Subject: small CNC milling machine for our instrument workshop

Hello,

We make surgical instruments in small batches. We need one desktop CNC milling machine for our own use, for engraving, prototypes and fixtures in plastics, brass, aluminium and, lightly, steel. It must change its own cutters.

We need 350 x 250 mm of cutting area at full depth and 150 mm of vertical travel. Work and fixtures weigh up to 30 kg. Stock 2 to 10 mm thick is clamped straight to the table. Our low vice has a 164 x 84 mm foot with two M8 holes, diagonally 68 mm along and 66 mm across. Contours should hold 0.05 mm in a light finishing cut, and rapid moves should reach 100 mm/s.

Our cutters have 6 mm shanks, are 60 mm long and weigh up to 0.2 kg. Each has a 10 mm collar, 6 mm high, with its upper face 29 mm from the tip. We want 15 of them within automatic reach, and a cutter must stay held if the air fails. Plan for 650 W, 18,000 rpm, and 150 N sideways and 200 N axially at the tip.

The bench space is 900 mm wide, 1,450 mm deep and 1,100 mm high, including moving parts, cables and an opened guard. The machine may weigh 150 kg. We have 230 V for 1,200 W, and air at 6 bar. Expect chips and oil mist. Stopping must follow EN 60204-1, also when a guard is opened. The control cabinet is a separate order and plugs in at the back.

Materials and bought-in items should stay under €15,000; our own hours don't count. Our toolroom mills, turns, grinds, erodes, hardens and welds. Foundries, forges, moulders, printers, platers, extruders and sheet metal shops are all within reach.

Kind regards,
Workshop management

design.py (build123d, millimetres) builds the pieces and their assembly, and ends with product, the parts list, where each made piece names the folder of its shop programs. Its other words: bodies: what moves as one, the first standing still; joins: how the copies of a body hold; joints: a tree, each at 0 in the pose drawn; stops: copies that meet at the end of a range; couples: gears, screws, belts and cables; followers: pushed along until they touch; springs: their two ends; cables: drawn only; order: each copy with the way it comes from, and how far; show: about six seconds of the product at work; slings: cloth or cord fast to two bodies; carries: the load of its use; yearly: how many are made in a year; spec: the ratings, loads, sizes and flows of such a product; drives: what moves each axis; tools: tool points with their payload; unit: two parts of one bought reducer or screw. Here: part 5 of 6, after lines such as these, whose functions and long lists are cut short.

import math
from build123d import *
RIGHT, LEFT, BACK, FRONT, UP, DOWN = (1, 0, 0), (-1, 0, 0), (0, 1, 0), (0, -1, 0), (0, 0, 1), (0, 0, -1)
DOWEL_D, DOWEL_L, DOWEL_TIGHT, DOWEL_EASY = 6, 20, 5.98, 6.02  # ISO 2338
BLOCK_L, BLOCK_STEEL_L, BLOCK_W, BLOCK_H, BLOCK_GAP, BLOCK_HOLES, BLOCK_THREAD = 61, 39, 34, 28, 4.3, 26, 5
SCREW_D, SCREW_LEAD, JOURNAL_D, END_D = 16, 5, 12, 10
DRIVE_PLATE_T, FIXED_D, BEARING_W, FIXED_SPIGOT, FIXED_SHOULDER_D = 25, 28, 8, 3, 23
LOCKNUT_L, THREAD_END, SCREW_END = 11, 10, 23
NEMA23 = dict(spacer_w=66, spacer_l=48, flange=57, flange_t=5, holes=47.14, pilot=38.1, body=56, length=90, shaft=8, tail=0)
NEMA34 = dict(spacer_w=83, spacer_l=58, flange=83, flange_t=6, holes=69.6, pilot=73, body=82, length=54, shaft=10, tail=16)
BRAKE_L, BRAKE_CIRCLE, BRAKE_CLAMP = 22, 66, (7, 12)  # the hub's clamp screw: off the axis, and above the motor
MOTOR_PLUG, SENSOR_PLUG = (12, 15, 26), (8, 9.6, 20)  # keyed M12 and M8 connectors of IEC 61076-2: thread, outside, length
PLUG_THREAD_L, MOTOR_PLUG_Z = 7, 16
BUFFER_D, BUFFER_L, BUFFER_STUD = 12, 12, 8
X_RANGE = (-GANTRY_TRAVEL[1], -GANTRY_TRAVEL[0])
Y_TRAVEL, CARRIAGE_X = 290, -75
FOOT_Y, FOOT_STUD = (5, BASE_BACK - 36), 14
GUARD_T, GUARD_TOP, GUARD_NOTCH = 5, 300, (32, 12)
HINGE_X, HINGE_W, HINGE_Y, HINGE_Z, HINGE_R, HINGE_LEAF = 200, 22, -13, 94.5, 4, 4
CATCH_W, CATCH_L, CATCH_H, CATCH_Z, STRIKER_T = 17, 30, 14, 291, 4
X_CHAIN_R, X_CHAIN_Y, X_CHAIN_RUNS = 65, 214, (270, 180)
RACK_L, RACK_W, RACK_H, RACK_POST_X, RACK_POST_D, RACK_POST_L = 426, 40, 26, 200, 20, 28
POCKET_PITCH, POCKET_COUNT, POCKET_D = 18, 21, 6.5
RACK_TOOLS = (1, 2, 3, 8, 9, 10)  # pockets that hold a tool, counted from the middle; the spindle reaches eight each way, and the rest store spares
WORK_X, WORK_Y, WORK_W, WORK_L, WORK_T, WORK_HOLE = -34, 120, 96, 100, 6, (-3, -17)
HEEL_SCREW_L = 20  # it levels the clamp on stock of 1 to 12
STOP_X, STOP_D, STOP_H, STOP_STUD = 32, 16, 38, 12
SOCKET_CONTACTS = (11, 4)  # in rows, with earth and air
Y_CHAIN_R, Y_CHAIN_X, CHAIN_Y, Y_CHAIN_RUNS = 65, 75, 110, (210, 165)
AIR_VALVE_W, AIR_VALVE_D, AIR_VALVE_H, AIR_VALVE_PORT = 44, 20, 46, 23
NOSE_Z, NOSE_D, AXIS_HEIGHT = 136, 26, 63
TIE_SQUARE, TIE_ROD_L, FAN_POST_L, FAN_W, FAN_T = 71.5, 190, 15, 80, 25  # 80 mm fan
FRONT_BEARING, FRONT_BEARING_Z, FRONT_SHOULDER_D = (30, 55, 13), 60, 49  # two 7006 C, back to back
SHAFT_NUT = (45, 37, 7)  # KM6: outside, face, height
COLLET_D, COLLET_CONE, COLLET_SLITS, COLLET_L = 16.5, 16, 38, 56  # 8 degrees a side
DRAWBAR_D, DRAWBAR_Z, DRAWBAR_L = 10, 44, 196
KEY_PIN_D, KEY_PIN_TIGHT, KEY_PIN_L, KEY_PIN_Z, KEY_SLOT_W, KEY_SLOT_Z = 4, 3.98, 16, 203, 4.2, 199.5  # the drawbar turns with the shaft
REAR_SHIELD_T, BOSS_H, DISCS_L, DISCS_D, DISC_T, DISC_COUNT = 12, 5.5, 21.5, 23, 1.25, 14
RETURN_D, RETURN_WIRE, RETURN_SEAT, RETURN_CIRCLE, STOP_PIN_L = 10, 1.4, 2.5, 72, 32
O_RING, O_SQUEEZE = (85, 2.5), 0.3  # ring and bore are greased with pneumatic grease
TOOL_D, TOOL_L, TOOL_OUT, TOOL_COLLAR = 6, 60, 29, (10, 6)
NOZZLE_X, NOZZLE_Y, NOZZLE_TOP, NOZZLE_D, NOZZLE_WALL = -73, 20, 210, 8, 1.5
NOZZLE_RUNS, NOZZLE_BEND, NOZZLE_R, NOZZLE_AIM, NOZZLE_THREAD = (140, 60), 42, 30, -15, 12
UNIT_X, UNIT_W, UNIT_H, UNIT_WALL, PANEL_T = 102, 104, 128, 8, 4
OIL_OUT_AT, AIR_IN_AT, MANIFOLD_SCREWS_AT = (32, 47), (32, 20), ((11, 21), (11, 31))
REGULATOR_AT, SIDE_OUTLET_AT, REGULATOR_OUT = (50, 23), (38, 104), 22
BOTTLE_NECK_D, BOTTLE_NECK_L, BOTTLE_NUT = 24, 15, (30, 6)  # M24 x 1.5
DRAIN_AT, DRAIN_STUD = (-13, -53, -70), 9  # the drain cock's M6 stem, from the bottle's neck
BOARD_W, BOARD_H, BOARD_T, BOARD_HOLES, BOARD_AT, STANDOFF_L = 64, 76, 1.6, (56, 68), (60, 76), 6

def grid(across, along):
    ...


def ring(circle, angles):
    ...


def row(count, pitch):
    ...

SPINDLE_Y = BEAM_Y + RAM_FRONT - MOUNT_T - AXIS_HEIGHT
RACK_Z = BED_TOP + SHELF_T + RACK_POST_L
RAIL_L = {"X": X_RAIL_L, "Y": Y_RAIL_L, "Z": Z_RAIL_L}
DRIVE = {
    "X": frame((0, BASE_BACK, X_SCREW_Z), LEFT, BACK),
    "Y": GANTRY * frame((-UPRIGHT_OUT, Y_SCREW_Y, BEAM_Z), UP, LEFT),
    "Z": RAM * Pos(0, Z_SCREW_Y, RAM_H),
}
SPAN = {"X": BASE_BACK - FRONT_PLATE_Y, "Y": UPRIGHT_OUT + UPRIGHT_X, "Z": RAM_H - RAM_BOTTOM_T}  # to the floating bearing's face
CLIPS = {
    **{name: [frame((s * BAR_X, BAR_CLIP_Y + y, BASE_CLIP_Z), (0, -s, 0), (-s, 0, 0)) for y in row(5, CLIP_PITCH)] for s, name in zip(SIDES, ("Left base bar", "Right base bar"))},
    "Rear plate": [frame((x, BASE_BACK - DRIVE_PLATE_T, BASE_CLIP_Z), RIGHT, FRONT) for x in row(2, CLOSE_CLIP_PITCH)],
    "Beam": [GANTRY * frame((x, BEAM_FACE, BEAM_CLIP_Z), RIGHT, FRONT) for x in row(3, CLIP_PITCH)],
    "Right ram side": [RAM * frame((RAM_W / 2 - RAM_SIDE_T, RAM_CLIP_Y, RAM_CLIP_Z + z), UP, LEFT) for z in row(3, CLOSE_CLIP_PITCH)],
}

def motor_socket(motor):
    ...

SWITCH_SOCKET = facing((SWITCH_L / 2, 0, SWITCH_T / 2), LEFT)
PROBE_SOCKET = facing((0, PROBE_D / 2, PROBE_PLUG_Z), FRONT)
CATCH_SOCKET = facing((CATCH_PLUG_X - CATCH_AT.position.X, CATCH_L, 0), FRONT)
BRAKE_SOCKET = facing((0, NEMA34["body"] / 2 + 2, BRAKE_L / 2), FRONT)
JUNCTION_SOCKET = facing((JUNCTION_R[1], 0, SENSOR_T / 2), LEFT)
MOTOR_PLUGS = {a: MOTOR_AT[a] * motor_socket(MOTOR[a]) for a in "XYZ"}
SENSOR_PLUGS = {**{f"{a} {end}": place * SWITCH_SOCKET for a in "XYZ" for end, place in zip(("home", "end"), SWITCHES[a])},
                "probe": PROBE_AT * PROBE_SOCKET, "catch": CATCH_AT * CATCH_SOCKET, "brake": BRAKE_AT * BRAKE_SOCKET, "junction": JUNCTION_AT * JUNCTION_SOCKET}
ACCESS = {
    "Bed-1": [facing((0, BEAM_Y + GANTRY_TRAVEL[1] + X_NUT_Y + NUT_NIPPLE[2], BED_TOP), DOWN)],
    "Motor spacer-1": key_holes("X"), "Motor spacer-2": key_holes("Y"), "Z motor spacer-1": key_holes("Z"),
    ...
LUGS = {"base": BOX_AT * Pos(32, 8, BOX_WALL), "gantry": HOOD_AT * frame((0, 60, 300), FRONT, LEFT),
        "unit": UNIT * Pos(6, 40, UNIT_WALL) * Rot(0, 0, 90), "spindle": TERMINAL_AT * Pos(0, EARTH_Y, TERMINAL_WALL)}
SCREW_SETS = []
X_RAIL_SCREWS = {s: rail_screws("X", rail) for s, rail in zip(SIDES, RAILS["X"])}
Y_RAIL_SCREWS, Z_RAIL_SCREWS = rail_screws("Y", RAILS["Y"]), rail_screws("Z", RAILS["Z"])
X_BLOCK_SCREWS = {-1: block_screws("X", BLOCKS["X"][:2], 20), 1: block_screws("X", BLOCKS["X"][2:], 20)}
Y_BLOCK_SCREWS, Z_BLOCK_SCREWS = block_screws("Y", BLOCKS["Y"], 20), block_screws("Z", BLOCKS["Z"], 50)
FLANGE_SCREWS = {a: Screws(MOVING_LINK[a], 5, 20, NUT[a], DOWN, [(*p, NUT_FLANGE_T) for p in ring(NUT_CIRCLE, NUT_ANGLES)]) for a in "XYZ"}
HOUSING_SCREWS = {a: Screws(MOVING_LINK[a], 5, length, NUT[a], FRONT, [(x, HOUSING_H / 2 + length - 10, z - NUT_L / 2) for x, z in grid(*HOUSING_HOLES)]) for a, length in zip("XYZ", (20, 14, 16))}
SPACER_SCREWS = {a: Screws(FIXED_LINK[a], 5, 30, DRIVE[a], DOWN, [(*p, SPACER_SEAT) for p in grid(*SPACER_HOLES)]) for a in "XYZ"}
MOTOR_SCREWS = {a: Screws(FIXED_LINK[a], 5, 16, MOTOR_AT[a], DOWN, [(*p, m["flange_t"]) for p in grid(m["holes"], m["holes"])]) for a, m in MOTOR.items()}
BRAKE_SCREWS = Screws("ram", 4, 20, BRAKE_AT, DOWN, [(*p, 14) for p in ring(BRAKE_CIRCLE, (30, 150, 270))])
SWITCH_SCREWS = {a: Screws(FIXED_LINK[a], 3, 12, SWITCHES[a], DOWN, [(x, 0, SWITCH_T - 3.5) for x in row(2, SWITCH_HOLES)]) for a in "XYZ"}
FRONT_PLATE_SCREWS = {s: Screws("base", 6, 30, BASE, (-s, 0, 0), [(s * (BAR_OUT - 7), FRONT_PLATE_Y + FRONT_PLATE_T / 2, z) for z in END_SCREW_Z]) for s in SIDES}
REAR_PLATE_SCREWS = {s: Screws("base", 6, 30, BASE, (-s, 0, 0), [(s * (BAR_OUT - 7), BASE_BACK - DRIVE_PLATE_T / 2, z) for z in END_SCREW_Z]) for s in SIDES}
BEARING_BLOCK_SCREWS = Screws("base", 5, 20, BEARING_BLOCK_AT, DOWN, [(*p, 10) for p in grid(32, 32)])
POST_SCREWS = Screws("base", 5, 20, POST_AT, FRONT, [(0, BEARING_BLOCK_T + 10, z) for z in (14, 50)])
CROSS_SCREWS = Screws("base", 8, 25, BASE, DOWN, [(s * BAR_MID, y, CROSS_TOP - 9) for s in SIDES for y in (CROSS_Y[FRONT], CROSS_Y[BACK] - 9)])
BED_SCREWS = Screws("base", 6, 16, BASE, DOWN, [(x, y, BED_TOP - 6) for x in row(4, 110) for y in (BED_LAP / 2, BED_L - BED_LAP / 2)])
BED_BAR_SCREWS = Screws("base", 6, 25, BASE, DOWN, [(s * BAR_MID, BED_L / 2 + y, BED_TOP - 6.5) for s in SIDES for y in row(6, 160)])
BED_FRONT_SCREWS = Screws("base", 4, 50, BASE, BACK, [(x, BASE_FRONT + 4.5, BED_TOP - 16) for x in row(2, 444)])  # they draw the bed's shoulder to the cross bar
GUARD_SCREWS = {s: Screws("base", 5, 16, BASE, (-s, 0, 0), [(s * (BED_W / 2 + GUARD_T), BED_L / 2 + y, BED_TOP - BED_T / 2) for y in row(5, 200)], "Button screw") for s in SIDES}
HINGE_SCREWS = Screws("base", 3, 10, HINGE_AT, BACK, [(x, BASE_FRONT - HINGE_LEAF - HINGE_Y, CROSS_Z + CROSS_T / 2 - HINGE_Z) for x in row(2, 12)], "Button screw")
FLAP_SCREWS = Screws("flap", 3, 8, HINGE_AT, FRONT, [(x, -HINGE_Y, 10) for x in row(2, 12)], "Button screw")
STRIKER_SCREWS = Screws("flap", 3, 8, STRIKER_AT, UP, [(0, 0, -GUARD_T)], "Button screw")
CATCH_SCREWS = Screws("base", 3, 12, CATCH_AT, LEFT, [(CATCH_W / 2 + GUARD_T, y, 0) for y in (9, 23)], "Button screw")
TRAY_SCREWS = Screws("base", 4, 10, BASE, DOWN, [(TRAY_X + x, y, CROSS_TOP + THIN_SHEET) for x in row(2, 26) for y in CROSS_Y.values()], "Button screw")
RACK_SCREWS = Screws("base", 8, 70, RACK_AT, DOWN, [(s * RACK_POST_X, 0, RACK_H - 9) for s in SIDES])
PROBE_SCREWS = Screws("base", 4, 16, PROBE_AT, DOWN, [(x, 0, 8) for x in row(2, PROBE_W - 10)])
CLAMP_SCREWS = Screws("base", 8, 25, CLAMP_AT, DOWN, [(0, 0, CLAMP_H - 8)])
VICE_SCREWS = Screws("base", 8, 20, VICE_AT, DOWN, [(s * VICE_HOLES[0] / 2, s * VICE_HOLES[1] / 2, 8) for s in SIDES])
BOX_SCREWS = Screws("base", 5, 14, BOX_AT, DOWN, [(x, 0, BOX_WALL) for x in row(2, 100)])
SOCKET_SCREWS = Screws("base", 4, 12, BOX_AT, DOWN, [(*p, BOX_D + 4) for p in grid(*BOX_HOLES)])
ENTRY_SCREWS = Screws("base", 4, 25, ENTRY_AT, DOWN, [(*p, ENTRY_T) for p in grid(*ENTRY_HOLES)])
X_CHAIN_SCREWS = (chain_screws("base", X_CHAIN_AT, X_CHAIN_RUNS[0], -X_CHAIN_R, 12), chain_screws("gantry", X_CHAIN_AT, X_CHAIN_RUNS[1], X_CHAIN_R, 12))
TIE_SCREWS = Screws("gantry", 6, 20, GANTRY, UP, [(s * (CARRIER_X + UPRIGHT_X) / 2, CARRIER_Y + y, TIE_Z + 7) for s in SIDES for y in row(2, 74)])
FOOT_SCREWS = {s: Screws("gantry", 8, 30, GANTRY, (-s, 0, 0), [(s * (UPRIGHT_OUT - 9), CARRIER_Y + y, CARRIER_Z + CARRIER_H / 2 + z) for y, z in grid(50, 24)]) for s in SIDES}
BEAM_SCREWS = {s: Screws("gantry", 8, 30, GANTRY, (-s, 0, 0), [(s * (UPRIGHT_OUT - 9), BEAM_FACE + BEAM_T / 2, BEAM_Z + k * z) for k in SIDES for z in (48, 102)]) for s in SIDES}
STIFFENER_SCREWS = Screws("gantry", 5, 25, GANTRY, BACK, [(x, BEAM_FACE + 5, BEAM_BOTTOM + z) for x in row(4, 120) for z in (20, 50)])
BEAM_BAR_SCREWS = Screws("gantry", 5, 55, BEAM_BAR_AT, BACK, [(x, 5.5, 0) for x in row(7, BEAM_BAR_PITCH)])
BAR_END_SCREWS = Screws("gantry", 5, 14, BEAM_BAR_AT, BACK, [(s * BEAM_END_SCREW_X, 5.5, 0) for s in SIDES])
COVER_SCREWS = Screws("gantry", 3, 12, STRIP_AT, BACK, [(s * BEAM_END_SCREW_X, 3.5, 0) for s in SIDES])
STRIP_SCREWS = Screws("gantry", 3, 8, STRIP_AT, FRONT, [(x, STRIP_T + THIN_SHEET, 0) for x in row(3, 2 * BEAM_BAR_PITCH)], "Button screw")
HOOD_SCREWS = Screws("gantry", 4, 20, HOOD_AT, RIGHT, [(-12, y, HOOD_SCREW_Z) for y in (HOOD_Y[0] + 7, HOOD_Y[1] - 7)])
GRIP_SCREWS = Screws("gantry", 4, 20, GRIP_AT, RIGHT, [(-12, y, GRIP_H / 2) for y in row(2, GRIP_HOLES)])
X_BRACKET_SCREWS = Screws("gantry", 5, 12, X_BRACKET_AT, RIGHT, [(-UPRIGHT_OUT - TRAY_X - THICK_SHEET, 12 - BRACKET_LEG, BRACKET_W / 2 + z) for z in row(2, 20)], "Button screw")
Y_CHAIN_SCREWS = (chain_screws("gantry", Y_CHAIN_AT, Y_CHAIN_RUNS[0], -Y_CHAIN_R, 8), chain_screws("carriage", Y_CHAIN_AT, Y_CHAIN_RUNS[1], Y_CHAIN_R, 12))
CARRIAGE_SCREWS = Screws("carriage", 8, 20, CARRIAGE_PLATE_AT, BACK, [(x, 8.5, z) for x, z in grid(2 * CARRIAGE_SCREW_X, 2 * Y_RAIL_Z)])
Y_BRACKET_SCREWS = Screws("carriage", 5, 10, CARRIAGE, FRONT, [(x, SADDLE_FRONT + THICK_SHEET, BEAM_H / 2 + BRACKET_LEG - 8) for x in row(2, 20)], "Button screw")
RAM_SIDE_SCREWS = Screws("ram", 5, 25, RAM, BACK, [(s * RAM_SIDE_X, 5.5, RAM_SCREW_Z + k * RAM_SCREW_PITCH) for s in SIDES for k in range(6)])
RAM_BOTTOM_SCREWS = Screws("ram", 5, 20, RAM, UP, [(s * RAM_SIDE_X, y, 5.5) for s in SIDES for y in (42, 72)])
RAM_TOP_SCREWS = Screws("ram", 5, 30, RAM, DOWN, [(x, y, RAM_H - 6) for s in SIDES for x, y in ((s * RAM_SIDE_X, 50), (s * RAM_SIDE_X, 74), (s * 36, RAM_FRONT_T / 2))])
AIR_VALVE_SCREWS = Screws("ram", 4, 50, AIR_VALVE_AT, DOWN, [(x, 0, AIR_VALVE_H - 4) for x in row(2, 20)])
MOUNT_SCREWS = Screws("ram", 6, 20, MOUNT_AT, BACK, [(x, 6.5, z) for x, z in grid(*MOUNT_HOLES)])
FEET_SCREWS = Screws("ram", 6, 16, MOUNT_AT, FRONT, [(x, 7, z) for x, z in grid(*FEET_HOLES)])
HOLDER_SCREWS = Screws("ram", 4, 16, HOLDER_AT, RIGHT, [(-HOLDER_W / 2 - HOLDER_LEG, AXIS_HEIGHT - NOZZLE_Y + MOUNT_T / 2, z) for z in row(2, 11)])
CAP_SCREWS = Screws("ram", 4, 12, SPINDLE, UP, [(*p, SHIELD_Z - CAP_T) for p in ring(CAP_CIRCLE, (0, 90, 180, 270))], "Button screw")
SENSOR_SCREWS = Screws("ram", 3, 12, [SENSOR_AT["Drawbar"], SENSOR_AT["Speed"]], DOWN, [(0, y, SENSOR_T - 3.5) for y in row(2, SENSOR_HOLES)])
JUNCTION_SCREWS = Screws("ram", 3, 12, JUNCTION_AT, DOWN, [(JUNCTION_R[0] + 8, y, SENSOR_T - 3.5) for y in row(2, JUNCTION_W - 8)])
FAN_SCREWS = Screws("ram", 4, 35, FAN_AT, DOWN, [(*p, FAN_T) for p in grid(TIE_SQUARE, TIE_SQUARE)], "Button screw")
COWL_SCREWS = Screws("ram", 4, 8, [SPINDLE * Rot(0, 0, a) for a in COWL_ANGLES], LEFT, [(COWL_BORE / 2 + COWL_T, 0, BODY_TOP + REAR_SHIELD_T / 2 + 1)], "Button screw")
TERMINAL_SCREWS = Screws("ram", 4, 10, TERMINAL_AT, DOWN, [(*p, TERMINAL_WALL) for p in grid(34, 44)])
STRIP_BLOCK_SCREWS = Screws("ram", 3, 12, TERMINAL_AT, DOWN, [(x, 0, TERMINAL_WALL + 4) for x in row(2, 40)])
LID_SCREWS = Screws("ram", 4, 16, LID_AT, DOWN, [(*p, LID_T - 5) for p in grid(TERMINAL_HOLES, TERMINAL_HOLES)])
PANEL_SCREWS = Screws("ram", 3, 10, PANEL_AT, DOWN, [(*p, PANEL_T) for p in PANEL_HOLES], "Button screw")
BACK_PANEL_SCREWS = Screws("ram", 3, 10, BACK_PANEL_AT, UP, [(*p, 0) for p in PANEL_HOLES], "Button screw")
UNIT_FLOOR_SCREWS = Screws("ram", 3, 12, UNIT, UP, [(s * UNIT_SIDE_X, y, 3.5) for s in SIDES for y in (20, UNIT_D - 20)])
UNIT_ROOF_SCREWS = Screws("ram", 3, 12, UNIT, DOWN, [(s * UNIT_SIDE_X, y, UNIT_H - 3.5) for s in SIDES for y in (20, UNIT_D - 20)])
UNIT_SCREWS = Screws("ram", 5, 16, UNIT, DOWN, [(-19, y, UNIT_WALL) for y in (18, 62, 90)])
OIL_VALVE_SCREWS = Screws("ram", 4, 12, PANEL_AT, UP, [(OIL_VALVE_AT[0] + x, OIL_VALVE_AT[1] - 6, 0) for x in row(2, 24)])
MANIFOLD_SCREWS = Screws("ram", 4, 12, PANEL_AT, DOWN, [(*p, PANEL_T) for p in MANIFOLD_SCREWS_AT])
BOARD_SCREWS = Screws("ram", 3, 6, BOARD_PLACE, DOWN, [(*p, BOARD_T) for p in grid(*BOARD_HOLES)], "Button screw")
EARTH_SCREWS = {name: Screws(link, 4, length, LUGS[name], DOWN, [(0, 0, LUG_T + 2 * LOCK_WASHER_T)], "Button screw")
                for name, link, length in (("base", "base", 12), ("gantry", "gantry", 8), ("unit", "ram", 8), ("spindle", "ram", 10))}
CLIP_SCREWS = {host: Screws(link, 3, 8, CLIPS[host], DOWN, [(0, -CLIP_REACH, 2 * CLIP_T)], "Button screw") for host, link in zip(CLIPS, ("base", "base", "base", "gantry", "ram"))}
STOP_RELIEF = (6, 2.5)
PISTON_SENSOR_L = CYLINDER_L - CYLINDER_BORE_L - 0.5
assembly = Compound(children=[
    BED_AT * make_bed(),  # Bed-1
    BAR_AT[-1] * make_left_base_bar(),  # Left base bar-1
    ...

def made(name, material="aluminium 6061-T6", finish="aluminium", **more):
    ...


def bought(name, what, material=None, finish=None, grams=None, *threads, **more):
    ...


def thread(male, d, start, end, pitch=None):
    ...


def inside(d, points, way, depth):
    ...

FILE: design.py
def socket_thread(place, plug):
    return thread(True, plug[0], tuple(place.position), tuple((place * Pos(0, 0, PLUG_THREAD_L)).position), 1)


BRIGHT_PLATES = ["Bed", "Left base bar", "Right base bar", "Front cross bar", "Rear cross bar", "Bearing block", "Front post", "Rack post", "Connector box", "Nut housing",
                 "Motor spacer", "Z motor spacer", "Block carrier", "Tie plate", "Left upright", "Right upright", "Beam", "Beam bar", "Cover strip", "Saddle", "Carriage plate", "Riser",
                 "Ram front", "Left ram side", "Right ram side", "Ram bottom", "Ram top", "Spindle plate", "Nozzle holder", "Bearing cap", "Rear shield", "Release cylinder",
                 "Terminal box", "Terminal lid", "Unit floor", "Unit roof", "Left unit side", "Right unit side"]
GUIDE, BALL_SCREW = "profile rail guide, size 15", "ball screw 16 x 5 with preloaded flanged nut"
STEPPER, Z_STEPPER = "stepper motor NEMA 23 with M12 socket, 0.9 N m, 40 V 4.5 A", "stepper motor NEMA 34 with M12 socket, two shaft ends, 1.1 N m, 40 V 4.5 A"
MOTOR_SET, REGULATOR = "induction motor elements, 650 W from 75 Hz to 300 Hz, 3 x 210 V 6 A, with thermal protector", "filter regulator 0.5 to 8 bar"
BRAKE, FAN, HINGE = "spring-applied brake with clamp hub, 2 N m, 24 V 5 W", "axial fan with brushless motor, 80 x 25, 24 V 3.6 W", "hinge 22 mm"
SPINDLE_PLUG, MIST_VALVE = "keyed circular connector, 6 poles and earth, 250 V 10 A", "solenoid valve 2/2, 24 V 2.5 W"
NOSE_BEARING = "spindle bearing 7006 C P4, 30 x 55 x 13, sealed, matched pair with 150 N preload, 24000 rpm"
PIECES = {}

for entry in [
    *map(made, BRIGHT_PLATES),
    *[made(n, finish="dark grey paint") for n in ("Front plate", "Rear plate", "Front shield")],
    *[made(n, finish="#a03c3c anodised aluminium") for n in ("Tool rack", "Rack shelf")],
    *[made(n, finish="white paint") for n in ("Front panel", "Back panel")],
    *[made(n, "PC", "clear") for n in ("Left guard", "Right guard", "Flap")],
    *[made(n, "aluminium 5052-H32") for n in ("Chain tray", "Beam cover", "X chain bracket", "Y chain bracket")],
    made("Stiffener", "aluminium 6063-T6"),
    made("Spindle body", "aluminium 6063-T6", "#969496 anodised aluminium"),
    made("Clamp", "steel C45", "steel"),
    made("Work stop", "free-cutting steel 11SMnPb30", "blackened steel", threads=[thread(True, 8, -STOP_RELIEF[1], -STOP_STUD)]),
    made("Cable hood", "PETG", "black plastic"),
    made("Nozzle tube", "brass C260", "brass", threads=[thread(True, NOZZLE_D, 0, -NOZZLE_THREAD, 1)]),
    made("Spindle shaft", "alloy steel 42CrMo4", "steel"),
    made("Drawbar", "alloy steel 42CrMo4", "steel"),
    made("Release piston", "brass C360", "brass"),
    made("Return spring", "spring steel", "steel"),
    made("Cowl", "aluminium 5052-H32", "#8c8c8a paint"),
    made("Terminal gasket", "rubber NBR", "black rubber"),
    made("Head board", "FR4", "green"),
    made("Drawbar nut", "alloy steel 42CrMo4", "steel"),
    *[made(n, "aluminium 5052-H32") for n in ("Upright shim", "Fan baffle")],
    *[bought(name, f"{'ISO4762' if name.startswith('Screw') else 'ISO7380'} {name.split()[-1]}") for name in dict.fromkeys(s.name for s in SCREW_SETS)],
    bought("Nut M4", "ISO10511 M4"),
    bought("Set screw", "ISO4026 M4x6"),
    bought("Heel screw", f"ISO4026 M8x{HEEL_SCREW_L}"),
    bought("Spring washer", "DIN137 M4"),
    bought("Toothed washer", "serrated lock washer DIN 6798 A 4.3", "spring steel", "zinc steel"),
    bought("Dowel", f"ISO2338 {DOWEL_D}x{DOWEL_L}"),
    bought("Stop pin", f"ISO2338 {DOWEL_D}x{STOP_PIN_L}"),
    bought("Drawbar pin", f"ISO2338 {KEY_PIN_D}x{KEY_PIN_L}"),
    bought("Tie rod", f"ROD M4x{TIE_ROD_L}"),
    bought("Support washer", "hardened support washer 10.1 x 23 x 2", "spring steel", "steel"),
    bought("Drawbar bush", "sintered plain bush 10 x 12 x 15", "bronze", "brass", 4),
    *[bought(n, "GLAND M16", finish="dark grey plastic") for n in ("Gland M16", "Control gland")],
    bought("Gland M12", "GLAND M12", finish="dark grey plastic"),
    bought("Piston O-ring", f"ORING {O_RING[0]}x{O_RING[1]}", "rubber NBR"),
    *[bought(f"Floating bearing {r}", "BEARING 6000") for r in ("inner", "outer")],
    *[bought(f"Nose bearing {r}", NOSE_BEARING, "bearing steel 100Cr6", "steel", g) for r, g in (("inner", 40), ("outer", 75))],
    *[bought(f"{n} bearing shim", f"precision shim ring {size} x 0.5", "spring steel", "steel") for n, size in (("Nose", "48 x 55"), ("Fixed", "23 x 28"))],
    *[bought(f"Tail bearing {r}", "high-speed ball bearing 6003-2Z P4 C3, 17 x 35 x 10, phenolic cage, 35000 rpm", "bearing steel 100Cr6", "steel", g) for r, g in (("inner", 12), ("outer", 27))],
    *[bought(f"Fixed bearing {r}", "angular contact ball bearing 7001, 12 x 28 x 8", "bearing steel 100Cr6", "steel", g) for r, g in (("inner", 7), ("outer", 14))],
    *[bought(f"{a} rail", GUIDE, "bearing steel 100Cr6", "steel", round(1.45 * RAIL_L[a])) for a in "XYZ"],
    bought("Guide block", GUIDE, "bearing steel 100Cr6", "steel", 180, *inside(4, [(*p, BLOCK_H) for p in grid(BLOCK_HOLES, BLOCK_HOLES)], DOWN, BLOCK_THREAD + 1.5)),
    *[bought(f"{a} ball screw", BALL_SCREW, "hardened shaft steel", "steel", round(1.35 * (SPAN[a] + 20)), thread(True, JOURNAL_D, -FIXED_SPIGOT - 1, THREAD_END, 1)) for a in "XYZ"],
    bought("Ball nut", BALL_SCREW, "bearing steel 100Cr6", "steel", 200),
    bought("Screw locknut", "self-locking shaft nut M12 x 1", "steel C45", "blackened steel", 18, thread(False, JOURNAL_D, 0, LOCKNUT_L, 1)),
    bought("Shaft locknut", "shaft nut KM6, M30 x 1.5", "steel C45", "blackened steel", 40, thread(False, FRONT_BEARING[0], 0, SHAFT_NUT[2], 1.5)),  # set with thread locker
    bought("Circlip", "circlip DIN 471 10 x 1", "spring steel", "blackened steel", flexible=True),
    bought("Coupling", "backlash-free jaw coupling 25 x 30, clamp hubs 10 and 8", "aluminium 7075-T6", "aluminium", 34),
    bought("Z coupling", "backlash-free jaw coupling 25 x 30, clamp hubs 10 and 10", "aluminium 7075-T6", "aluminium", 32),
    bought("Stepper stator", STEPPER, "electrical steel M400-50A", "black paint", 850, socket_thread(motor_socket(NEMA23), MOTOR_PLUG)),
    bought("Stepper rotor", STEPPER, "steel C45", "steel", 300),
    bought("Z stepper stator", Z_STEPPER, "electrical steel M400-50A", "black paint", 1050, *inside(4, [(*p, NEMA34["length"]) for p in ring(BRAKE_CIRCLE, (30, 150, 270))], DOWN, 8),
           socket_thread(motor_socket(NEMA34), MOTOR_PLUG)),
    bought("Z stepper rotor", Z_STEPPER, "steel C45", "steel", 330),
    bought("Z brake", BRAKE, "mild steel S235", "black paint", 480, socket_thread(BRAKE_SOCKET, SENSOR_PLUG)),
    bought("Z brake disc", BRAKE, "mild steel S235", "steel", 50),
    bought("Cable tie", "cable tie 300 x 5", "PA6", "white plastic", flexible=True),
    bought("Limit switch", "inductive limit switch 28 x 16 x 10, 5 mm on all metals, 24 V, normally closed", "PBT-GF30", "yellow plastic", 15,
           socket_thread(SWITCH_SOCKET, SENSOR_PLUG)),  # X and Y sense sideways, Z upward: one piece
    *[bought(f"{n} plug", f"keyed cable plug M{plug[0]}, {rating}", "TPU", "black plastic", g, thread(False, plug[0], 1, PLUG_THREAD_L, 1))
      for n, plug, rating, g in (("Motor", MOTOR_PLUG, "63 V 12 A", 12), ("Sensor", SENSOR_PLUG, "30 V 3 A", 4))],
    bought("Hole plug", "blanking plug for a hole of 7 mm", "rubber NBR", "grey rubber"),
    bought("X buffer", "rubber buffer 15 x 25 with M4 stud", "rubber NR", "black rubber", 8, thread(True, 4, 0, -BUFFER_STUD)),
    bought("Buffer", "rubber buffer 12 x 12 with M4 stud", "rubber NR", "black rubber", 3, thread(True, 4, 0, -BUFFER_STUD)),
    bought("Foot", "levelling foot 24 mm, M8, with locking patch", "mild steel S235", "blackened steel", 22, thread(True, 8, 0, FOOT_STUD)),
    bought("Hinge base", HINGE, "zinc", "dark grey paint", 20),
    bought("Hinge leaf", HINGE, "zinc", "dark grey paint", 10, *inside(3, [(x, -GUARD_T - HINGE_Y, 10) for x in row(2, 12)], FRONT, HINGE_LEAF)),
    bought("Magnet catch", "magnet catch 15 N with door switch, 24 V", "PA6-GF30", "black plastic", 20, *inside(3, [(CATCH_W / 2, y, 0) for y in (9, 23)], LEFT, 8),
           socket_thread(CATCH_SOCKET, SENSOR_PLUG)),
    bought("Catch striker", "striker disc 13 x 4, M3", "mild steel S235", "blackened steel", 4, thread(False, 3, 0, STRIKER_T)),
    *[bought(f"{a} cable chain", f"cable chain that opens, 38 x 23 inside, bend radius {r}, with a shelf and strain relief combs at both ends", "PA6", "black plastic", g)
      for a, r, g in (("X", X_CHAIN_R, 380), ("Y", Y_CHAIN_R, 340))],
    *[bought(f"{s} bellows", "flat bellows 39 x 9 with self-adhesive end frames, 35 to 335 long", "fabric", "black fabric", 15) for s in ("Left", "Right")],
    bought("End mill", "end mill 6 x 60 with stop collar", "tool steel O1", "steel", 16),
    bought("Tool length probe", "tool length probe, 24 V", "aluminium 6061-T6", "light grey paint", 110, socket_thread(PROBE_SOCKET, SENSOR_PLUG)),
    bought("Workpiece", "aluminium blank 96 x 100 x 6", "aluminium 6061-T6", "aluminium", prop=True),
    bought("Vice", "low machine vice, 50 mm jaws", "ductile iron", "#8794a8 paint", 1800),
    bought("Vice jaw", "low machine vice, 50 mm jaws", "ductile iron", "steel", 420),
    bought("Machine socket", f"keyed modular multipole socket, {math.prod(SOCKET_CONTACTS)} ways with earth and air contact, 400 V 16 A", "PC V0", "grey paint", 260),
    bought("Spindle stator", MOTOR_SET, "electrical steel M270-35A", "copper", 2100),
    bought("Spindle rotor", MOTOR_SET, "electrical steel M270-35A", "steel", 720),
    bought("Preload spring", "bearing preload wave spring 34.6 x 27.8 x 0.4, 90 N at 2 mm, free height 4.6", "spring steel", "blackened steel", flexible=True),
    bought("Disc spring stack", f"disc spring stack, {DISC_COUNT} x DIN 2093 23 x 10.2 x 1.25, free length 26.6", "spring steel", "blackened steel", 46),
    bought("Collet", "slit draw-in clamp collet, 6 mm, 8 degrees, M8", "spring steel", "steel", 30, thread(False, 8, DRAWBAR_Z - 2, COLLET_L)),
    bought("Fan post", f"hexagon spacer M4 x {FAN_POST_L}", "free-cutting steel 11SMnPb30", "zinc steel", 4, thread(False, 4, 0, FAN_POST_L)),
    bought("Drawbar sensor", "analogue inductive sensor 20 x 10 x 10, 0 to 5 mm, 24 V", "PBT-GF30", "yellow plastic", 8),
    bought("Speed sensor", "inductive sensor 20 x 10 x 10, 3 mm, 3 kHz, 24 V", "PBT-GF30", "yellow plastic", 8),
    bought("Piston sensor", "pressure-tight inductive sensor M8 x 1 with seal, 1.5 mm on all metals, 24 V", "stainless steel 303", "steel", 12, thread(True, 8, 0, -PISTON_SENSOR_L, 1)),
    bought("Sensor junction", "passive junction block, four ways to one M8 socket, 24 V", "PBT-GF30", "black plastic", 12, socket_thread(JUNCTION_SOCKET, SENSOR_PLUG)),
    bought("Rating plate", "blank self-adhesive rating plate 44 x 33", "aluminium 1050-H14", "#9a9a98 paint"),
    bought("Fan", FAN, "PBT-GF30", "black plastic", 65),
    bought("Fan impeller", FAN, "PBT-GF30", "black plastic", 25),
    bought("Terminal strip", "terminal strip, 8 poles, 400 V 10 A", "PA6-GF30 V0", "white plastic", 20),
    bought("Release throttle", "one-way throttle, M5 stud, 6 mm push-in", "PBT-GF30", "#1c4f9c plastic", 28, thread(True, 5, (0, 0, 0), (-6, 0, 0))),
    bought("Mist head", "venturi mist head with air orifice, M8 x 1, two 4 mm push-ins", "brass C360", "brass", 24, thread(False, NOZZLE_D, -10, 0, 1)),
    bought("Mist valve", MIST_VALVE, "aluminium 6061-T6", "aluminium", 100, thread(False, 10, (-AIR_VALVE_W / 2, 0, AIR_VALVE_PORT), (9 - AIR_VALVE_W / 2, 0, AIR_VALVE_PORT), 1), thread(False, 5, (9, -AIR_VALVE_D / 2, 36), (9, 6 - AIR_VALVE_D / 2, 36))),
    bought("Mist valve coil", MIST_VALVE, "PA6-GF30", "black plastic", 55),
    bought("Pressure switch", "pressure switch 5.5 bar, M10 x 1, 24 V", "PBT-GF30", "#3d86a8 plastic", 25, thread(True, 10, 0, -8, 1)),
    *[bought(f"{n} elbow", f"push-in elbow, M5, for {d} mm hose", "PBT-GF30", "black plastic", 5, thread(True, 5, 0, -4)) for n, d in (("Mist", 4), ("Release", 6))],
    *[bought(f"{n} bulkhead", f"push-in bulkhead fitting, M10 x 1, {d} to 4 mm", "brass C360", "nickel", 9, thread(True, 10, 0, -10, 1)) for n, d in (("Oil", 4), ("Air", 6))],
    bought("Straight fitting", "push-in fitting, M5, for 4 mm hose", "brass C360", "nickel", 4, thread(True, 5, 0, -3.5)),
    bought("Pressure gauge", "panel gauge 37 mm, 0 to 10 bar, M30 x 1.5", "brass C360", "light grey paint", 55, thread(True, 30, 0, -12, 1.5)),
    bought("Oil throttle", "needle valve with knurled knob, M10 x 1", "brass C360", "brass", 50, thread(True, 10, 0, -12, 1)),
    bought("Signal lamp", "signal lamp 24 V 0.3 W, M6", "PC", "dark red plastic", 2, thread(True, 6, 0, -10)),
    bought("Oil valve", "solenoid valve 2/2 for oil, FKM seals, two 4 mm push-ins, 24 V 2.5 W", "aluminium 6061-T6", "#2a6090 paint", 130, *inside(4, [(x, -6, 0) for x in row(2, 24)], UP, 9.4)),
    bought("Release valve", "solenoid valve 3/2 on a manifold, 24 V 2.5 W", "aluminium 6061-T6", "aluminium", 70, *inside(4, [(*p, 0) for p in MANIFOLD_SCREWS_AT], DOWN, 9.4)),
    bought("Regulator", REGULATOR, "aluminium A380", "light grey paint", 110, thread(True, 10, (-REGULATOR_OUT, 0, 0), (-REGULATOR_OUT - UNIT_WALL, 0, 0), 1),
           thread(False, 8, (17, 0, 6), (10, 0, 6), 1), thread(False, 24, -18.5, -10.5, 1.5), thread(False, 24, 18.5, 12.5, 1.5)),
    bought("Regulator knob", REGULATOR, "acetal (POM)", "black plastic", 30, thread(True, 24, 18.5, 13.5, 1.5)),
    bought("Regulator gauge", "gauge 28 mm, 0 to 10 bar, M8 x 1", "ABS", "dark grey plastic", 25, thread(True, 8, (17, 0, 6), (12, 0, 6), 1)),
    bought("Filter bowl", "filter bowl with drain, M24 x 1.5", "PC", "clear", 10, thread(True, 24, -18.5, -12, 1.5)),
    bought("Oil bottle", "oil bottle 0.15 l with dip tube, vented filler and drain cock, M24 x 1.5", "HDPE", "#d8c08a plastic", 150, thread(True, BOTTLE_NECK_D, 0, BOTTLE_NECK_L, 1.5),
           thread(True, 6, DRAIN_AT, tuple(Vector(DRAIN_AT) + Vector(FRONT) * DRAIN_STUD))),
    bought("Bottle nut", "locknut M24 x 1.5", "PA6-GF30", "black plastic", 3, thread(False, BOTTLE_NECK_D, 0, BOTTLE_NUT[1], 1.5)),
    bought("Drain knob", "ball knob DIN 319, 25, M6", "bakelite", "black plastic", 11, thread(False, 6, 0, DRAIN_STUD + 2)),
    bought("Spindle socket", SPINDLE_PLUG, "PA6-GF30 V0", "black plastic", 15, thread(True, 16, 0, UNIT_WALL + 3, 1.5)),
    bought("Spindle plug", SPINDLE_PLUG, "PA6-GF30 V0", "black plastic", 35),
    *[bought(f"Cable bush {d}", f"grommet bush for a cable of {d} mm", "rubber EPDM", "black rubber") for d in (5, 3)],
    bought("Cable entry frame", "split cable entry frame with strain relief for eight lines, IP54", "PA6-GF30", "black plastic", 45),
    bought("Lead seal", "slit grommet for three cables of 3 mm", "rubber EPDM", "black rubber"),
    bought("Winding bush", "long grommet bush, 9 mm bore", "rubber EPDM", "black rubber"),
    bought("Cable grip", "split cord grip for four cables, 6 to 9 mm", "PA6", "black plastic"),
    bought("Lead clip", "screw-on P-clip for a cable of 3 mm", "PA6", "black plastic"),
    bought("Earth lug", "ring terminal M4", "copper", "tin"),
    bought("Grommet", "grommet 18 x 14", "rubber EPDM", "black rubber"),
    bought("Standoff", f"hexagon standoff M3 x {STANDOFF_L} with stud", "brass C360", "nickel", 1, thread(True, 3, 0, -6), thread(False, 3, 0.8, STANDOFF_L)),
]:
    PIECES.update(entry)


# ================================================================ links
def named(piece, *numbers):
    return [f"{piece}-{n}" for n in numbers]


def one(*pieces):
    return [f"{piece}-1" for piece in pieces]


def screws_on(link):
    return [copy for s in SCREW_SETS if s.link == link for copy in s.copies]


NUMBER = {"X": 1, "Y": 2, "Z": 3}
STATOR = {"X": "Stepper stator-1", "Y": "Stepper stator-2", "Z": "Z stepper stator-1"}
ROTOR = {"X": "Stepper rotor-1", "Y": "Stepper rotor-2", "Z": "Z stepper rotor-1"}
COUPLING = {"X": "Coupling-1", "Y": "Coupling-2", "Z": "Z coupling-1"}
SPACER = {"X": "Motor spacer-1", "Y": "Motor spacer-2", "Z": "Z motor spacer-1"}


def turning(axis):
    n = NUMBER[axis]
    return [f"{axis} ball screw-1", f"Floating bearing inner-{n}", f"Circlip-{n}", f"Screw locknut-{n}", COUPLING[axis], ROTOR[axis], *named("Fixed bearing inner", 2 * n - 1, 2 * n)]


def standing(axis):
    n = NUMBER[axis]
    return [f"Floating bearing outer-{n}", SPACER[axis], STATOR[axis], *named("Fixed bearing outer", 2 * n - 1, 2 * n), *named(f"{axis} rail", 1, 2), *named("Limit switch", 2 * n - 1, 2 * n),
            f"Fixed bearing shim-{n}", f"Motor plug-{n}", *named("Sensor plug", 2 * n - 1, 2 * n), *PLUGGED[SPACER[axis]]]


LUG = {name: [f"{piece}-{k + 1}" for piece in ("Toothed washer", "Earth lug", "Spring washer")] for k, name in enumerate(LUGS)}
SENSOR_PLUG_COPY = {name: f"Sensor plug-{k + 1}" for k, name in enumerate(SENSOR_PLUGS)}
PLUG_HOSTS = [host for host, mouths in ACCESS.items() for _ in mouths]
PLUGGED = {host: [f"Hole plug-{k + 1}" for k, h in enumerate(PLUG_HOSTS) if h == host] for host in ACCESS}
CLIP_HOSTS = [host for host, places in CLIPS.items() for _ in places]
CLIPPED = {host: [f"Lead clip-{k + 1}" for k, h in enumerate(CLIP_HOSTS) if h == host] for host in CLIPS}
BELLOWS = named("Left bellows", 1, 2) + named("Right bellows", 1, 2)
BODIES = {
    "base": ["Bed-1"],
    "X screw": turning("X"),
    "gantry": [*one("Tie plate", "Left upright", "Right upright", "Beam", "Stiffener", "Beam cover", "Cable hood", "Cable grip", "X chain bracket", "Y cable chain", "Ball nut", "Nut housing"),
               *named("Block carrier", 1, 2), *named("Upright shim", 1, 2), *named("Beam bar", 1, 2), *named("Cover strip", 1, 2), *named("Guide block", 1, 2, 3, 4), *named("X buffer", 1, 2, 3, 4),
               *named("Buffer", 1, 2), *named("Dowel", *range(1, 9)), *named("Nut M4", 3, 4), *LUG["gantry"], *PLUGGED["Beam-1"], *PLUGGED["Left upright-1"], *PLUGGED["Right upright-1"],
               *CLIPPED["Beam"], *standing("Y"), *screws_on("gantry")],
    "Y screw": turning("Y"),
    "carriage": [*one("Saddle", "Carriage plate", "Y chain bracket"), *named("Riser", 1, 2), *named("Guide block", *range(5, 13)), *named("Ball nut", 2, 3), *named("Nut housing", 2, 3),
                 *named("Dowel", 9, 10), *named("Nut M4", 5, 6), *BELLOWS, *screws_on("carriage")],
    "ram": [*one("Ram front", "Left ram side", "Right ram side", "Ram bottom", "Ram top", "Z brake", "Cable tie", "Spindle plate", "Nozzle holder", "Nozzle tube", "Set screw", "Mist head",
                 "Spindle body", "Spindle stator", "Front shield", "Bearing cap", "Rear shield", "Nose bearing shim", "Tail bearing outer", "Preload spring", "Release cylinder",
                 "Drawbar sensor", "Speed sensor", "Piston sensor", "Sensor junction", "Fan baffle", "Fan", "Cowl", "Rating plate",
                 "Release throttle", "Terminal box", "Terminal strip", "Terminal gasket", "Terminal lid", "Unit floor", "Unit roof", "Left unit side",
                 "Right unit side", "Front panel", "Back panel", "Head board", "Control gland", "Grommet", "Pressure gauge", "Oil throttle", "Oil valve", "Release valve", "Regulator",
                 "Regulator knob", "Regulator gauge", "Filter bowl", "Oil bottle", "Drain knob", "Spindle socket", "Spindle plug", "Mist valve", "Mist valve coil", "Pressure switch"),
            *[c for piece in ("Tie rod", "Fan post", "Standoff", "Return spring", "Stop pin") for c in named(piece, 1, 2, 3, 4)],
            *named("Gland M16", 1, 2), *named("Signal lamp", 1, 2), *one("Oil bulkhead", "Air bulkhead", "Mist elbow", "Release elbow", "Straight fitting", "Bottle nut"),
            *named("Nose bearing outer", 1, 2), *named("Dowel", 11, 12), SENSOR_PLUG_COPY["brake"], SENSOR_PLUG_COPY["junction"], *PLUGGED["Ram bottom-1"],
            *named("Buffer", 3, 4), "Set screw-2", *LUG["unit"], *LUG["spindle"], *one("Winding bush", "Cable bush 5"), *CLIPPED["Right ram side"], *standing("Z"), *screws_on("ram")],
    "Z screw": [*turning("Z"), "Z brake disc-1"],
    "spindle": one("Spindle shaft", "Spindle rotor", "Tail bearing inner", "Shaft locknut", "Support washer", "Disc spring stack", "Drawbar bush") + named("Nose bearing inner", 1, 2),
    "drawbar": one("Drawbar", "Drawbar pin", "Collet", "End mill", "Drawbar nut"),
    "piston": one("Release piston", "Piston O-ring"),
    "impeller": one("Fan impeller"),
    "flap": [*one("Flap", "Catch striker"), *named("Hinge leaf", 1, 2), *screws_on("flap")],
}


# ================================================================ order of assembly
def put(what, way, travel=40):
    return {"put": [what] if isinstance(what, str) else what, "from": [round(v, 4) for v in Vector(way)], "travel": travel}


def first(*what):
    return {"put": list(what)}


def driven(*sets):
    return [put(s.copies, -s.way, s.length + 5) for s in sets]


def group(name, *steps):
    return {"group": name, "steps": list(steps)}


def outward(axis):
    return Plane(DRIVE[axis]).z_dir


def bearing(name, n):
    return [f"{name} inner-{n}", f"{name} outer-{n}"]


def screw_group(axis):
    n, way = NUMBER[axis], -outward(axis)
    return group(f"{axis} screw", first(f"{axis} ball screw-1", f"Ball nut-{n}"), put(f"Nut housing-{n}", way, SPAN[axis]), *driven(FLANGE_SCREWS[axis]),
                 put(bearing("Floating bearing", n), way, 20), put(f"Circlip-{n}", way, 10))


def plugged(*hosts):
    return [put(PLUGGED[host], Plane(ACCESS[host][0]).z_dir, 10) for host in hosts]


def connected(*names):
    return [put(SENSOR_PLUG_COPY[name], Plane(SENSOR_PLUGS[name]).z_dir, 10) for name in names]


def clipped(host):
    return [put(CLIPPED[host], Plane(CLIPS[host][0]).z_dir, 10), *driven(CLIP_SCREWS[host])]


def drive_end(axis):
    n, way = NUMBER[axis], outward(axis)
    return [put(bearing("Fixed bearing", 2 * n - 1), way, 50), put(bearing("Fixed bearing", 2 * n), way, 50), put(f"Screw locknut-{n}", way), put(f"Fixed bearing shim-{n}", way),
            put(SPACER[axis], way, 60), *driven(SPACER_SCREWS[axis]), put(COUPLING[axis], way, 60), put([STATOR[axis], ROTOR[axis]], way), *driven(MOTOR_SCREWS[axis]),
            *plugged(SPACER[axis]), put(f"Motor plug-{n}", Plane(MOTOR_PLUGS[axis]).z_dir, 10)]


def earthed(name):
    return [*[put(copy, Plane(LUGS[name]).z_dir) for copy in LUG[name]], *driven(EARTH_SCREWS[name])]


def bar_group(name, side):
    k = (side + 1) // 2
    return group(name, first(f"{name}-1"), put(named("Foot", 2 * k + 1, 2 * k + 2), DOWN), put(f"X rail-{k + 1}", (side, 0, 0)), *driven(X_RAIL_SCREWS[side]),
                 put(f"Guide block-{2 * k + 2}", FRONT, 460), put(f"Guide block-{2 * k + 1}", FRONT, 340),
                 *([put(named("Limit switch", 1, 2), RIGHT), *driven(SWITCH_SCREWS["X"]), *connected("X home", "X end")] if side < 0 else []), *clipped(name))


def carrier_steps(side):
    k = (side + 1) // 2
    return [put(f"Block carrier-{k + 1}", (side, 0, 0)), *driven(X_BLOCK_SCREWS[side]), put(named("Dowel", 2 * k + 1, 2 * k + 2), (side, 0, 0)), put(f"Upright shim-{k + 1}", (side, 0, 0))]


ORDER = [
    bar_group("Left base bar", -1), bar_group("Right base bar", 1),
    group("front plate", first("Front plate-1"), put(one("Bearing block", "Front post"), FRONT), *driven(BEARING_BLOCK_SCREWS, POST_SCREWS)),
    first("@Left base bar"), put("@front plate", RIGHT), *driven(FRONT_PLATE_SCREWS[-1]),
    screw_group("X"), put("@X screw", BACK, 60), put("Rear plate-1", BACK, 70), *driven(REAR_PLATE_SCREWS[-1]), *clipped("Rear plate"),
    put("@Right base bar", RIGHT), *driven(FRONT_PLATE_SCREWS[1], REAR_PLATE_SCREWS[1]), *drive_end("X"),
    put("Connector box-1", BACK), *driven(BOX_SCREWS), *earthed("base"), put("Lead seal-1", FRONT, 15), put(one("Gland M12", "Cable bush 3"), UP, 15),
    *carrier_steps(-1), *carrier_steps(1),
    group("tie plate", first("Tie plate-1"), put(named("X buffer", 1, 3), FRONT, 15), put(named("X buffer", 2, 4), BACK, 15)),
    put("@tie plate", DOWN), *driven(TIE_SCREWS, HOUSING_SCREWS["X"]),
    put(one("Front cross bar", "Rear cross bar"), UP), *driven(CROSS_SCREWS), put("Bed-1", UP), *driven(BED_FRONT_SCREWS, BED_SCREWS, BED_BAR_SCREWS), *plugged("Bed-1"),
    put(one("Vice", "Vice jaw"), UP), *driven(VICE_SCREWS), put("Work stop-1", UP),
    put("Left guard-1", LEFT), put("Right guard-1", RIGHT), *driven(*GUARD_SCREWS.values()), group("catch", first("Magnet catch-1"), *connected("catch")), put("@catch", LEFT), *driven(CATCH_SCREWS),

    group("beam", first("Beam-1"), put(named("Y rail", 1, 2), FRONT), *driven(Y_RAIL_SCREWS), put(named("Guide block", 6, 8), LEFT, 310), put(named("Guide block", 5, 7), LEFT, 180),
          put("Stiffener-1", BACK), *driven(STIFFENER_SCREWS), put(named("Limit switch", 3, 4), FRONT), *driven(SWITCH_SCREWS["Y"]), *connected("Y home", "Y end"), *clipped("Beam"), *plugged("Beam-1"),
          put(named("Dowel", 5, 6), LEFT), put(named("Dowel", 7, 8), RIGHT)),
    screw_group("Y"),
    group("saddle", first("Saddle-1"), put("@Y screw", BACK), *driven(HOUSING_SCREWS["Y"]), put(named("Dowel", 9, 10), FRONT)),
    group("cross axis", first("@beam"), put("@saddle", FRONT, 60), *driven(Y_BLOCK_SCREWS)),
    put("Right upright-1", RIGHT), *driven(FOOT_SCREWS[1]), put("Buffer-2", LEFT, 15), put("@cross axis", LEFT, 30), *driven(BEAM_SCREWS[1]),
    put("Left upright-1", LEFT, 70), *driven(FOOT_SCREWS[-1], BEAM_SCREWS[-1]), put("Buffer-1", RIGHT, 15), *drive_end("Y"), *plugged("Left upright-1", "Right upright-1"),
    group("cover", first("Beam cover-1"), put(named("Cover strip", 1, 2), FRONT), *driven(STRIP_SCREWS)),
    put("@cover", FRONT), *driven(COVER_SCREWS), put(named("Beam bar", 1, 2), FRONT, 70), *driven(BEAM_BAR_SCREWS, BAR_END_SCREWS), put(BELLOWS, FRONT),
    put("Chain tray-1", LEFT), *driven(TRAY_SCREWS), put("X chain bracket-1", LEFT), *driven(X_BRACKET_SCREWS), {"put": ["X cable chain-1"], "path": [[0, 0, 25], [-80, 0, 0]]}, *driven(*X_CHAIN_SCREWS), put(named("Nut M4", 1, 2, 3, 4), DOWN, 10),
    put("Cable grip-1", LEFT), *driven(GRIP_SCREWS), *earthed("gantry"),
    put("Cable hood-1", LEFT), *driven(HOOD_SCREWS),

    screw_group("Z"),
    group("carriage plate", first("Carriage plate-1"), put("@Z screw", FRONT), *driven(HOUSING_SCREWS["Z"])),

    group("Z unit", first("Ram front-1"), put(named("Z rail", 1, 2), BACK), *driven(Z_RAIL_SCREWS), put(named("Guide block", 9, 11), UP, 280), put(named("Guide block", 10, 12), UP, 110),
          put(named("Riser", 1, 2), BACK), put("@carriage plate", BACK, 80), *driven(Z_BLOCK_SCREWS),
          group("right side", first("Right ram side-1"), put(named("Limit switch", 5, 6), LEFT), *driven(SWITCH_SCREWS["Z"]), *connected("Z home", "Z end"), *clipped("Right ram side")),
          put("@right side", RIGHT), put("Left ram side-1", LEFT), *driven(RAM_SIDE_SCREWS),
          put("Ram bottom-1", DOWN), *driven(RAM_BOTTOM_SCREWS), put("Buffer-3", UP, 15), *plugged("Ram bottom-1"),
          group("ram top", first("Ram top-1"), put("Buffer-4", DOWN, 15)), put("@ram top", UP, 70), *driven(RAM_TOP_SCREWS), *drive_end("Z"),
          put(one("Z brake", "Z brake disc"), UP), *driven(BRAKE_SCREWS), *connected("brake"), {"put": ["Cable tie-1"], "in_place": "tied"}),
    put("@Z unit", FRONT, 30), *driven(CARRIAGE_SCREWS),
    put("Y chain bracket-1", BACK), *driven(Y_BRACKET_SCREWS), put("Y cable chain-1", BACK, 60), *driven(*Y_CHAIN_SCREWS), put(named("Nut M4", 5, 6), DOWN, 10),

    group("shaft", first("Spindle shaft-1"), put("Spindle rotor-1", UP, 110), put("Drawbar bush-1", UP)),
    group("spindle body", first("Spindle body-1"), put("Spindle stator-1", UP, 120), put("Set screw-2", RIGHT, 15), put(named("Dowel", 11, 12), BACK)),
    group("rear shield", first("Rear shield-1"), put(named("Stop pin", 1, 2, 3, 4), UP), put(one("Drawbar sensor", "Speed sensor"), UP), *driven(SENSOR_SCREWS)),
    group("drawbar", first("Drawbar-1"), put("Drawbar pin-1", RIGHT, 20)),
    group("piston", first("Release piston-1"), put("Piston O-ring-1", UP, 15)),
    group("release cylinder", first("Release cylinder-1"), put("@piston", DOWN, 60), put(one("Piston sensor", "Sensor junction"), UP), *driven(JUNCTION_SCREWS)),
    group("spindle", first("Front shield-1"), put(bearing("Nose bearing", 1), DOWN), put(bearing("Nose bearing", 2), DOWN), put("@shaft", UP, 100), put("Shaft locknut-1", DOWN, 70),
          put("Nose bearing shim-1", DOWN, 70), put("Bearing cap-1", DOWN, 70), *driven(CAP_SCREWS),
          put(bearing("Tail bearing", 1), UP), put("Preload spring-1", UP), put("@spindle body", UP, 130), put("@rear shield", UP),
          put("@drawbar", UP, 200), put("Collet-1", DOWN, 60), put("Support washer-1", UP), put("Disc spring stack-1", UP), put("Drawbar nut-1", UP),
          put(named("Return spring", 1, 2, 3, 4), UP), put("@release cylinder", UP, 80), put(named("Tie rod", 1, 2, 3, 4), UP, 200), put(named("Fan post", 1, 2, 3, 4), UP),
          put("Fan baffle-1", UP), put(one("Fan", "Fan impeller"), UP), *driven(FAN_SCREWS), put("Cowl-1", UP, 120),
          *[put(copy, Plane(place).z_dir, 15) for copy, place in zip(COWL_SCREWS.copies, COWL_SCREWS.places)], put("Rating plate-1", FRONT, 10), *connected("junction"),
          put("Terminal box-1", RIGHT), *driven(TERMINAL_SCREWS), put("Terminal strip-1", RIGHT), *driven(STRIP_BLOCK_SCREWS), put("Gland M16-1", UP, 12),
          *earthed("spindle"), put("Winding bush-1", RIGHT),
          put("Terminal gasket-1", RIGHT), put("Terminal lid-1", RIGHT), *driven(LID_SCREWS),
          put("Spindle plate-1", BACK), *driven(FEET_SCREWS), put("End mill-1", DOWN, 35)),
    put("@spindle", FRONT), *driven(MOUNT_SCREWS), put("Release throttle-1", RIGHT),
    group("nozzle", first("Nozzle holder-1"), put("Nozzle tube-1", DOWN, 75), put("Set screw-1", FRONT, 15), put("Mist head-1", UP)),
    put("@nozzle", LEFT), *driven(HOLDER_SCREWS),

    group("front panel", first("Front panel-1"), put([*one("Pressure gauge", "Oil throttle", "Oil valve", "Oil bulkhead", "Air bulkhead"), *named("Signal lamp", 1, 2)], FRONT),
          *driven(OIL_VALVE_SCREWS), put("Release valve-1", BACK), *driven(MANIFOLD_SCREWS)),
    group("back panel", first("Back panel-1"), put(["Gland M16-2", "Control gland-1", "Grommet-1"], BACK, 15)),
    group("left wall", first("Left unit side-1"), put(named("Standoff", 1, 2, 3, 4), RIGHT, 15), put("Head board-1", RIGHT), *driven(BOARD_SCREWS)),
    group("right wall", first("Right unit side-1"), put(one("Regulator", "Regulator knob"), RIGHT), put("Regulator gauge-1", RIGHT), put("Filter bowl-1", DOWN), put("Release elbow-1", RIGHT, 15),
          put("Straight fitting-1", LEFT, 15)),
    group("unit", first("Unit floor-1"), *earthed("unit"), put(["@left wall"], UP), put(["@right wall"], UP), *driven(UNIT_FLOOR_SCREWS), put("Oil bottle-1", DOWN), put("Drain knob-1", FRONT, 15),
          put("Bottle nut-1", UP, 15), put(one("Spindle socket", "Spindle plug"), DOWN, 15), put("Cable bush 5-1", DOWN, 15)),
    group("mist valve", first(*one("Mist valve", "Mist valve coil")), put("Pressure switch-1", LEFT, 15), put("Mist elbow-1", FRONT, 15)),
    put("@mist valve", UP), *driven(AIR_VALVE_SCREWS),
    put("@unit", UP, 110), *driven(UNIT_SCREWS), put("Unit roof-1", UP), *driven(UNIT_ROOF_SCREWS),
    put("@front panel", FRONT), *driven(PANEL_SCREWS), put("@back panel", BACK), *driven(BACK_PANEL_SCREWS),

    put("Rack shelf-1", UP), put(named("Rack post", 1, 2), UP), put("Tool length probe-1", UP), *driven(PROBE_SCREWS), *connected("probe"), put("Tool rack-1", UP), *driven(RACK_SCREWS),
    put(named("End mill", *range(2, len(RACK_TOOLS) + 2)), UP),
    put("Machine socket-1", BACK, 60), *driven(SOCKET_SCREWS), put("Cable entry frame-1", LEFT), *driven(ENTRY_SCREWS),
    put("Workpiece-1", UP), put(named("Clamp", 1, 2), UP), put(named("Heel screw", 1, 2), UP), *driven(CLAMP_SCREWS),
    group("flap", first("Flap-1"), put(["Hinge base-1", "Hinge leaf-1"], FRONT), put(["Hinge base-2", "Hinge leaf-2"], FRONT), *driven(FLAP_SCREWS), put("Catch striker-1", BACK), *driven(STRIKER_SCREWS)),
    put("@flap", FRONT), *driven(HINGE_SCREWS),
]


def joint(name, kind, on, moves, at, axis, limits=None, **more):
    return {"name": name, "type": kind, "on": on, "moves": moves, "at": [round(v, 2) for v in at.position], "axis": list(axis), **({"range": list(limits)} if limits else {}), **more}


def on_spindle(z, at=(0, 0)):
    return [CARRIAGE_X + at[0], SPINDLE_Y + at[1], NOSE_Z + z]


WAYS = {"X": FRONT, "Y": RIGHT, "Z": UP}
TO_WORK = {"X": SPINDLE_Y - WORK_Y, "Y": WORK_X - CARRIAGE_X}
TO_POCKET = {"X": X_RANGE[0], "Y": 5 * POCKET_PITCH - CARRIAGE_X}
CLEAR_OF_RACK = 150  # the ram rises before the gantry goes back
RACK_HEIGHT = RACK_Z + RACK_H + TOOL_COLLAR[1] - NOSE_Z

product = {
    "name": "Benchtop gantry milling machine with tool changer",
    "yearly": 1,
    "pieces": PIECES,
    "bodies": BODIES,
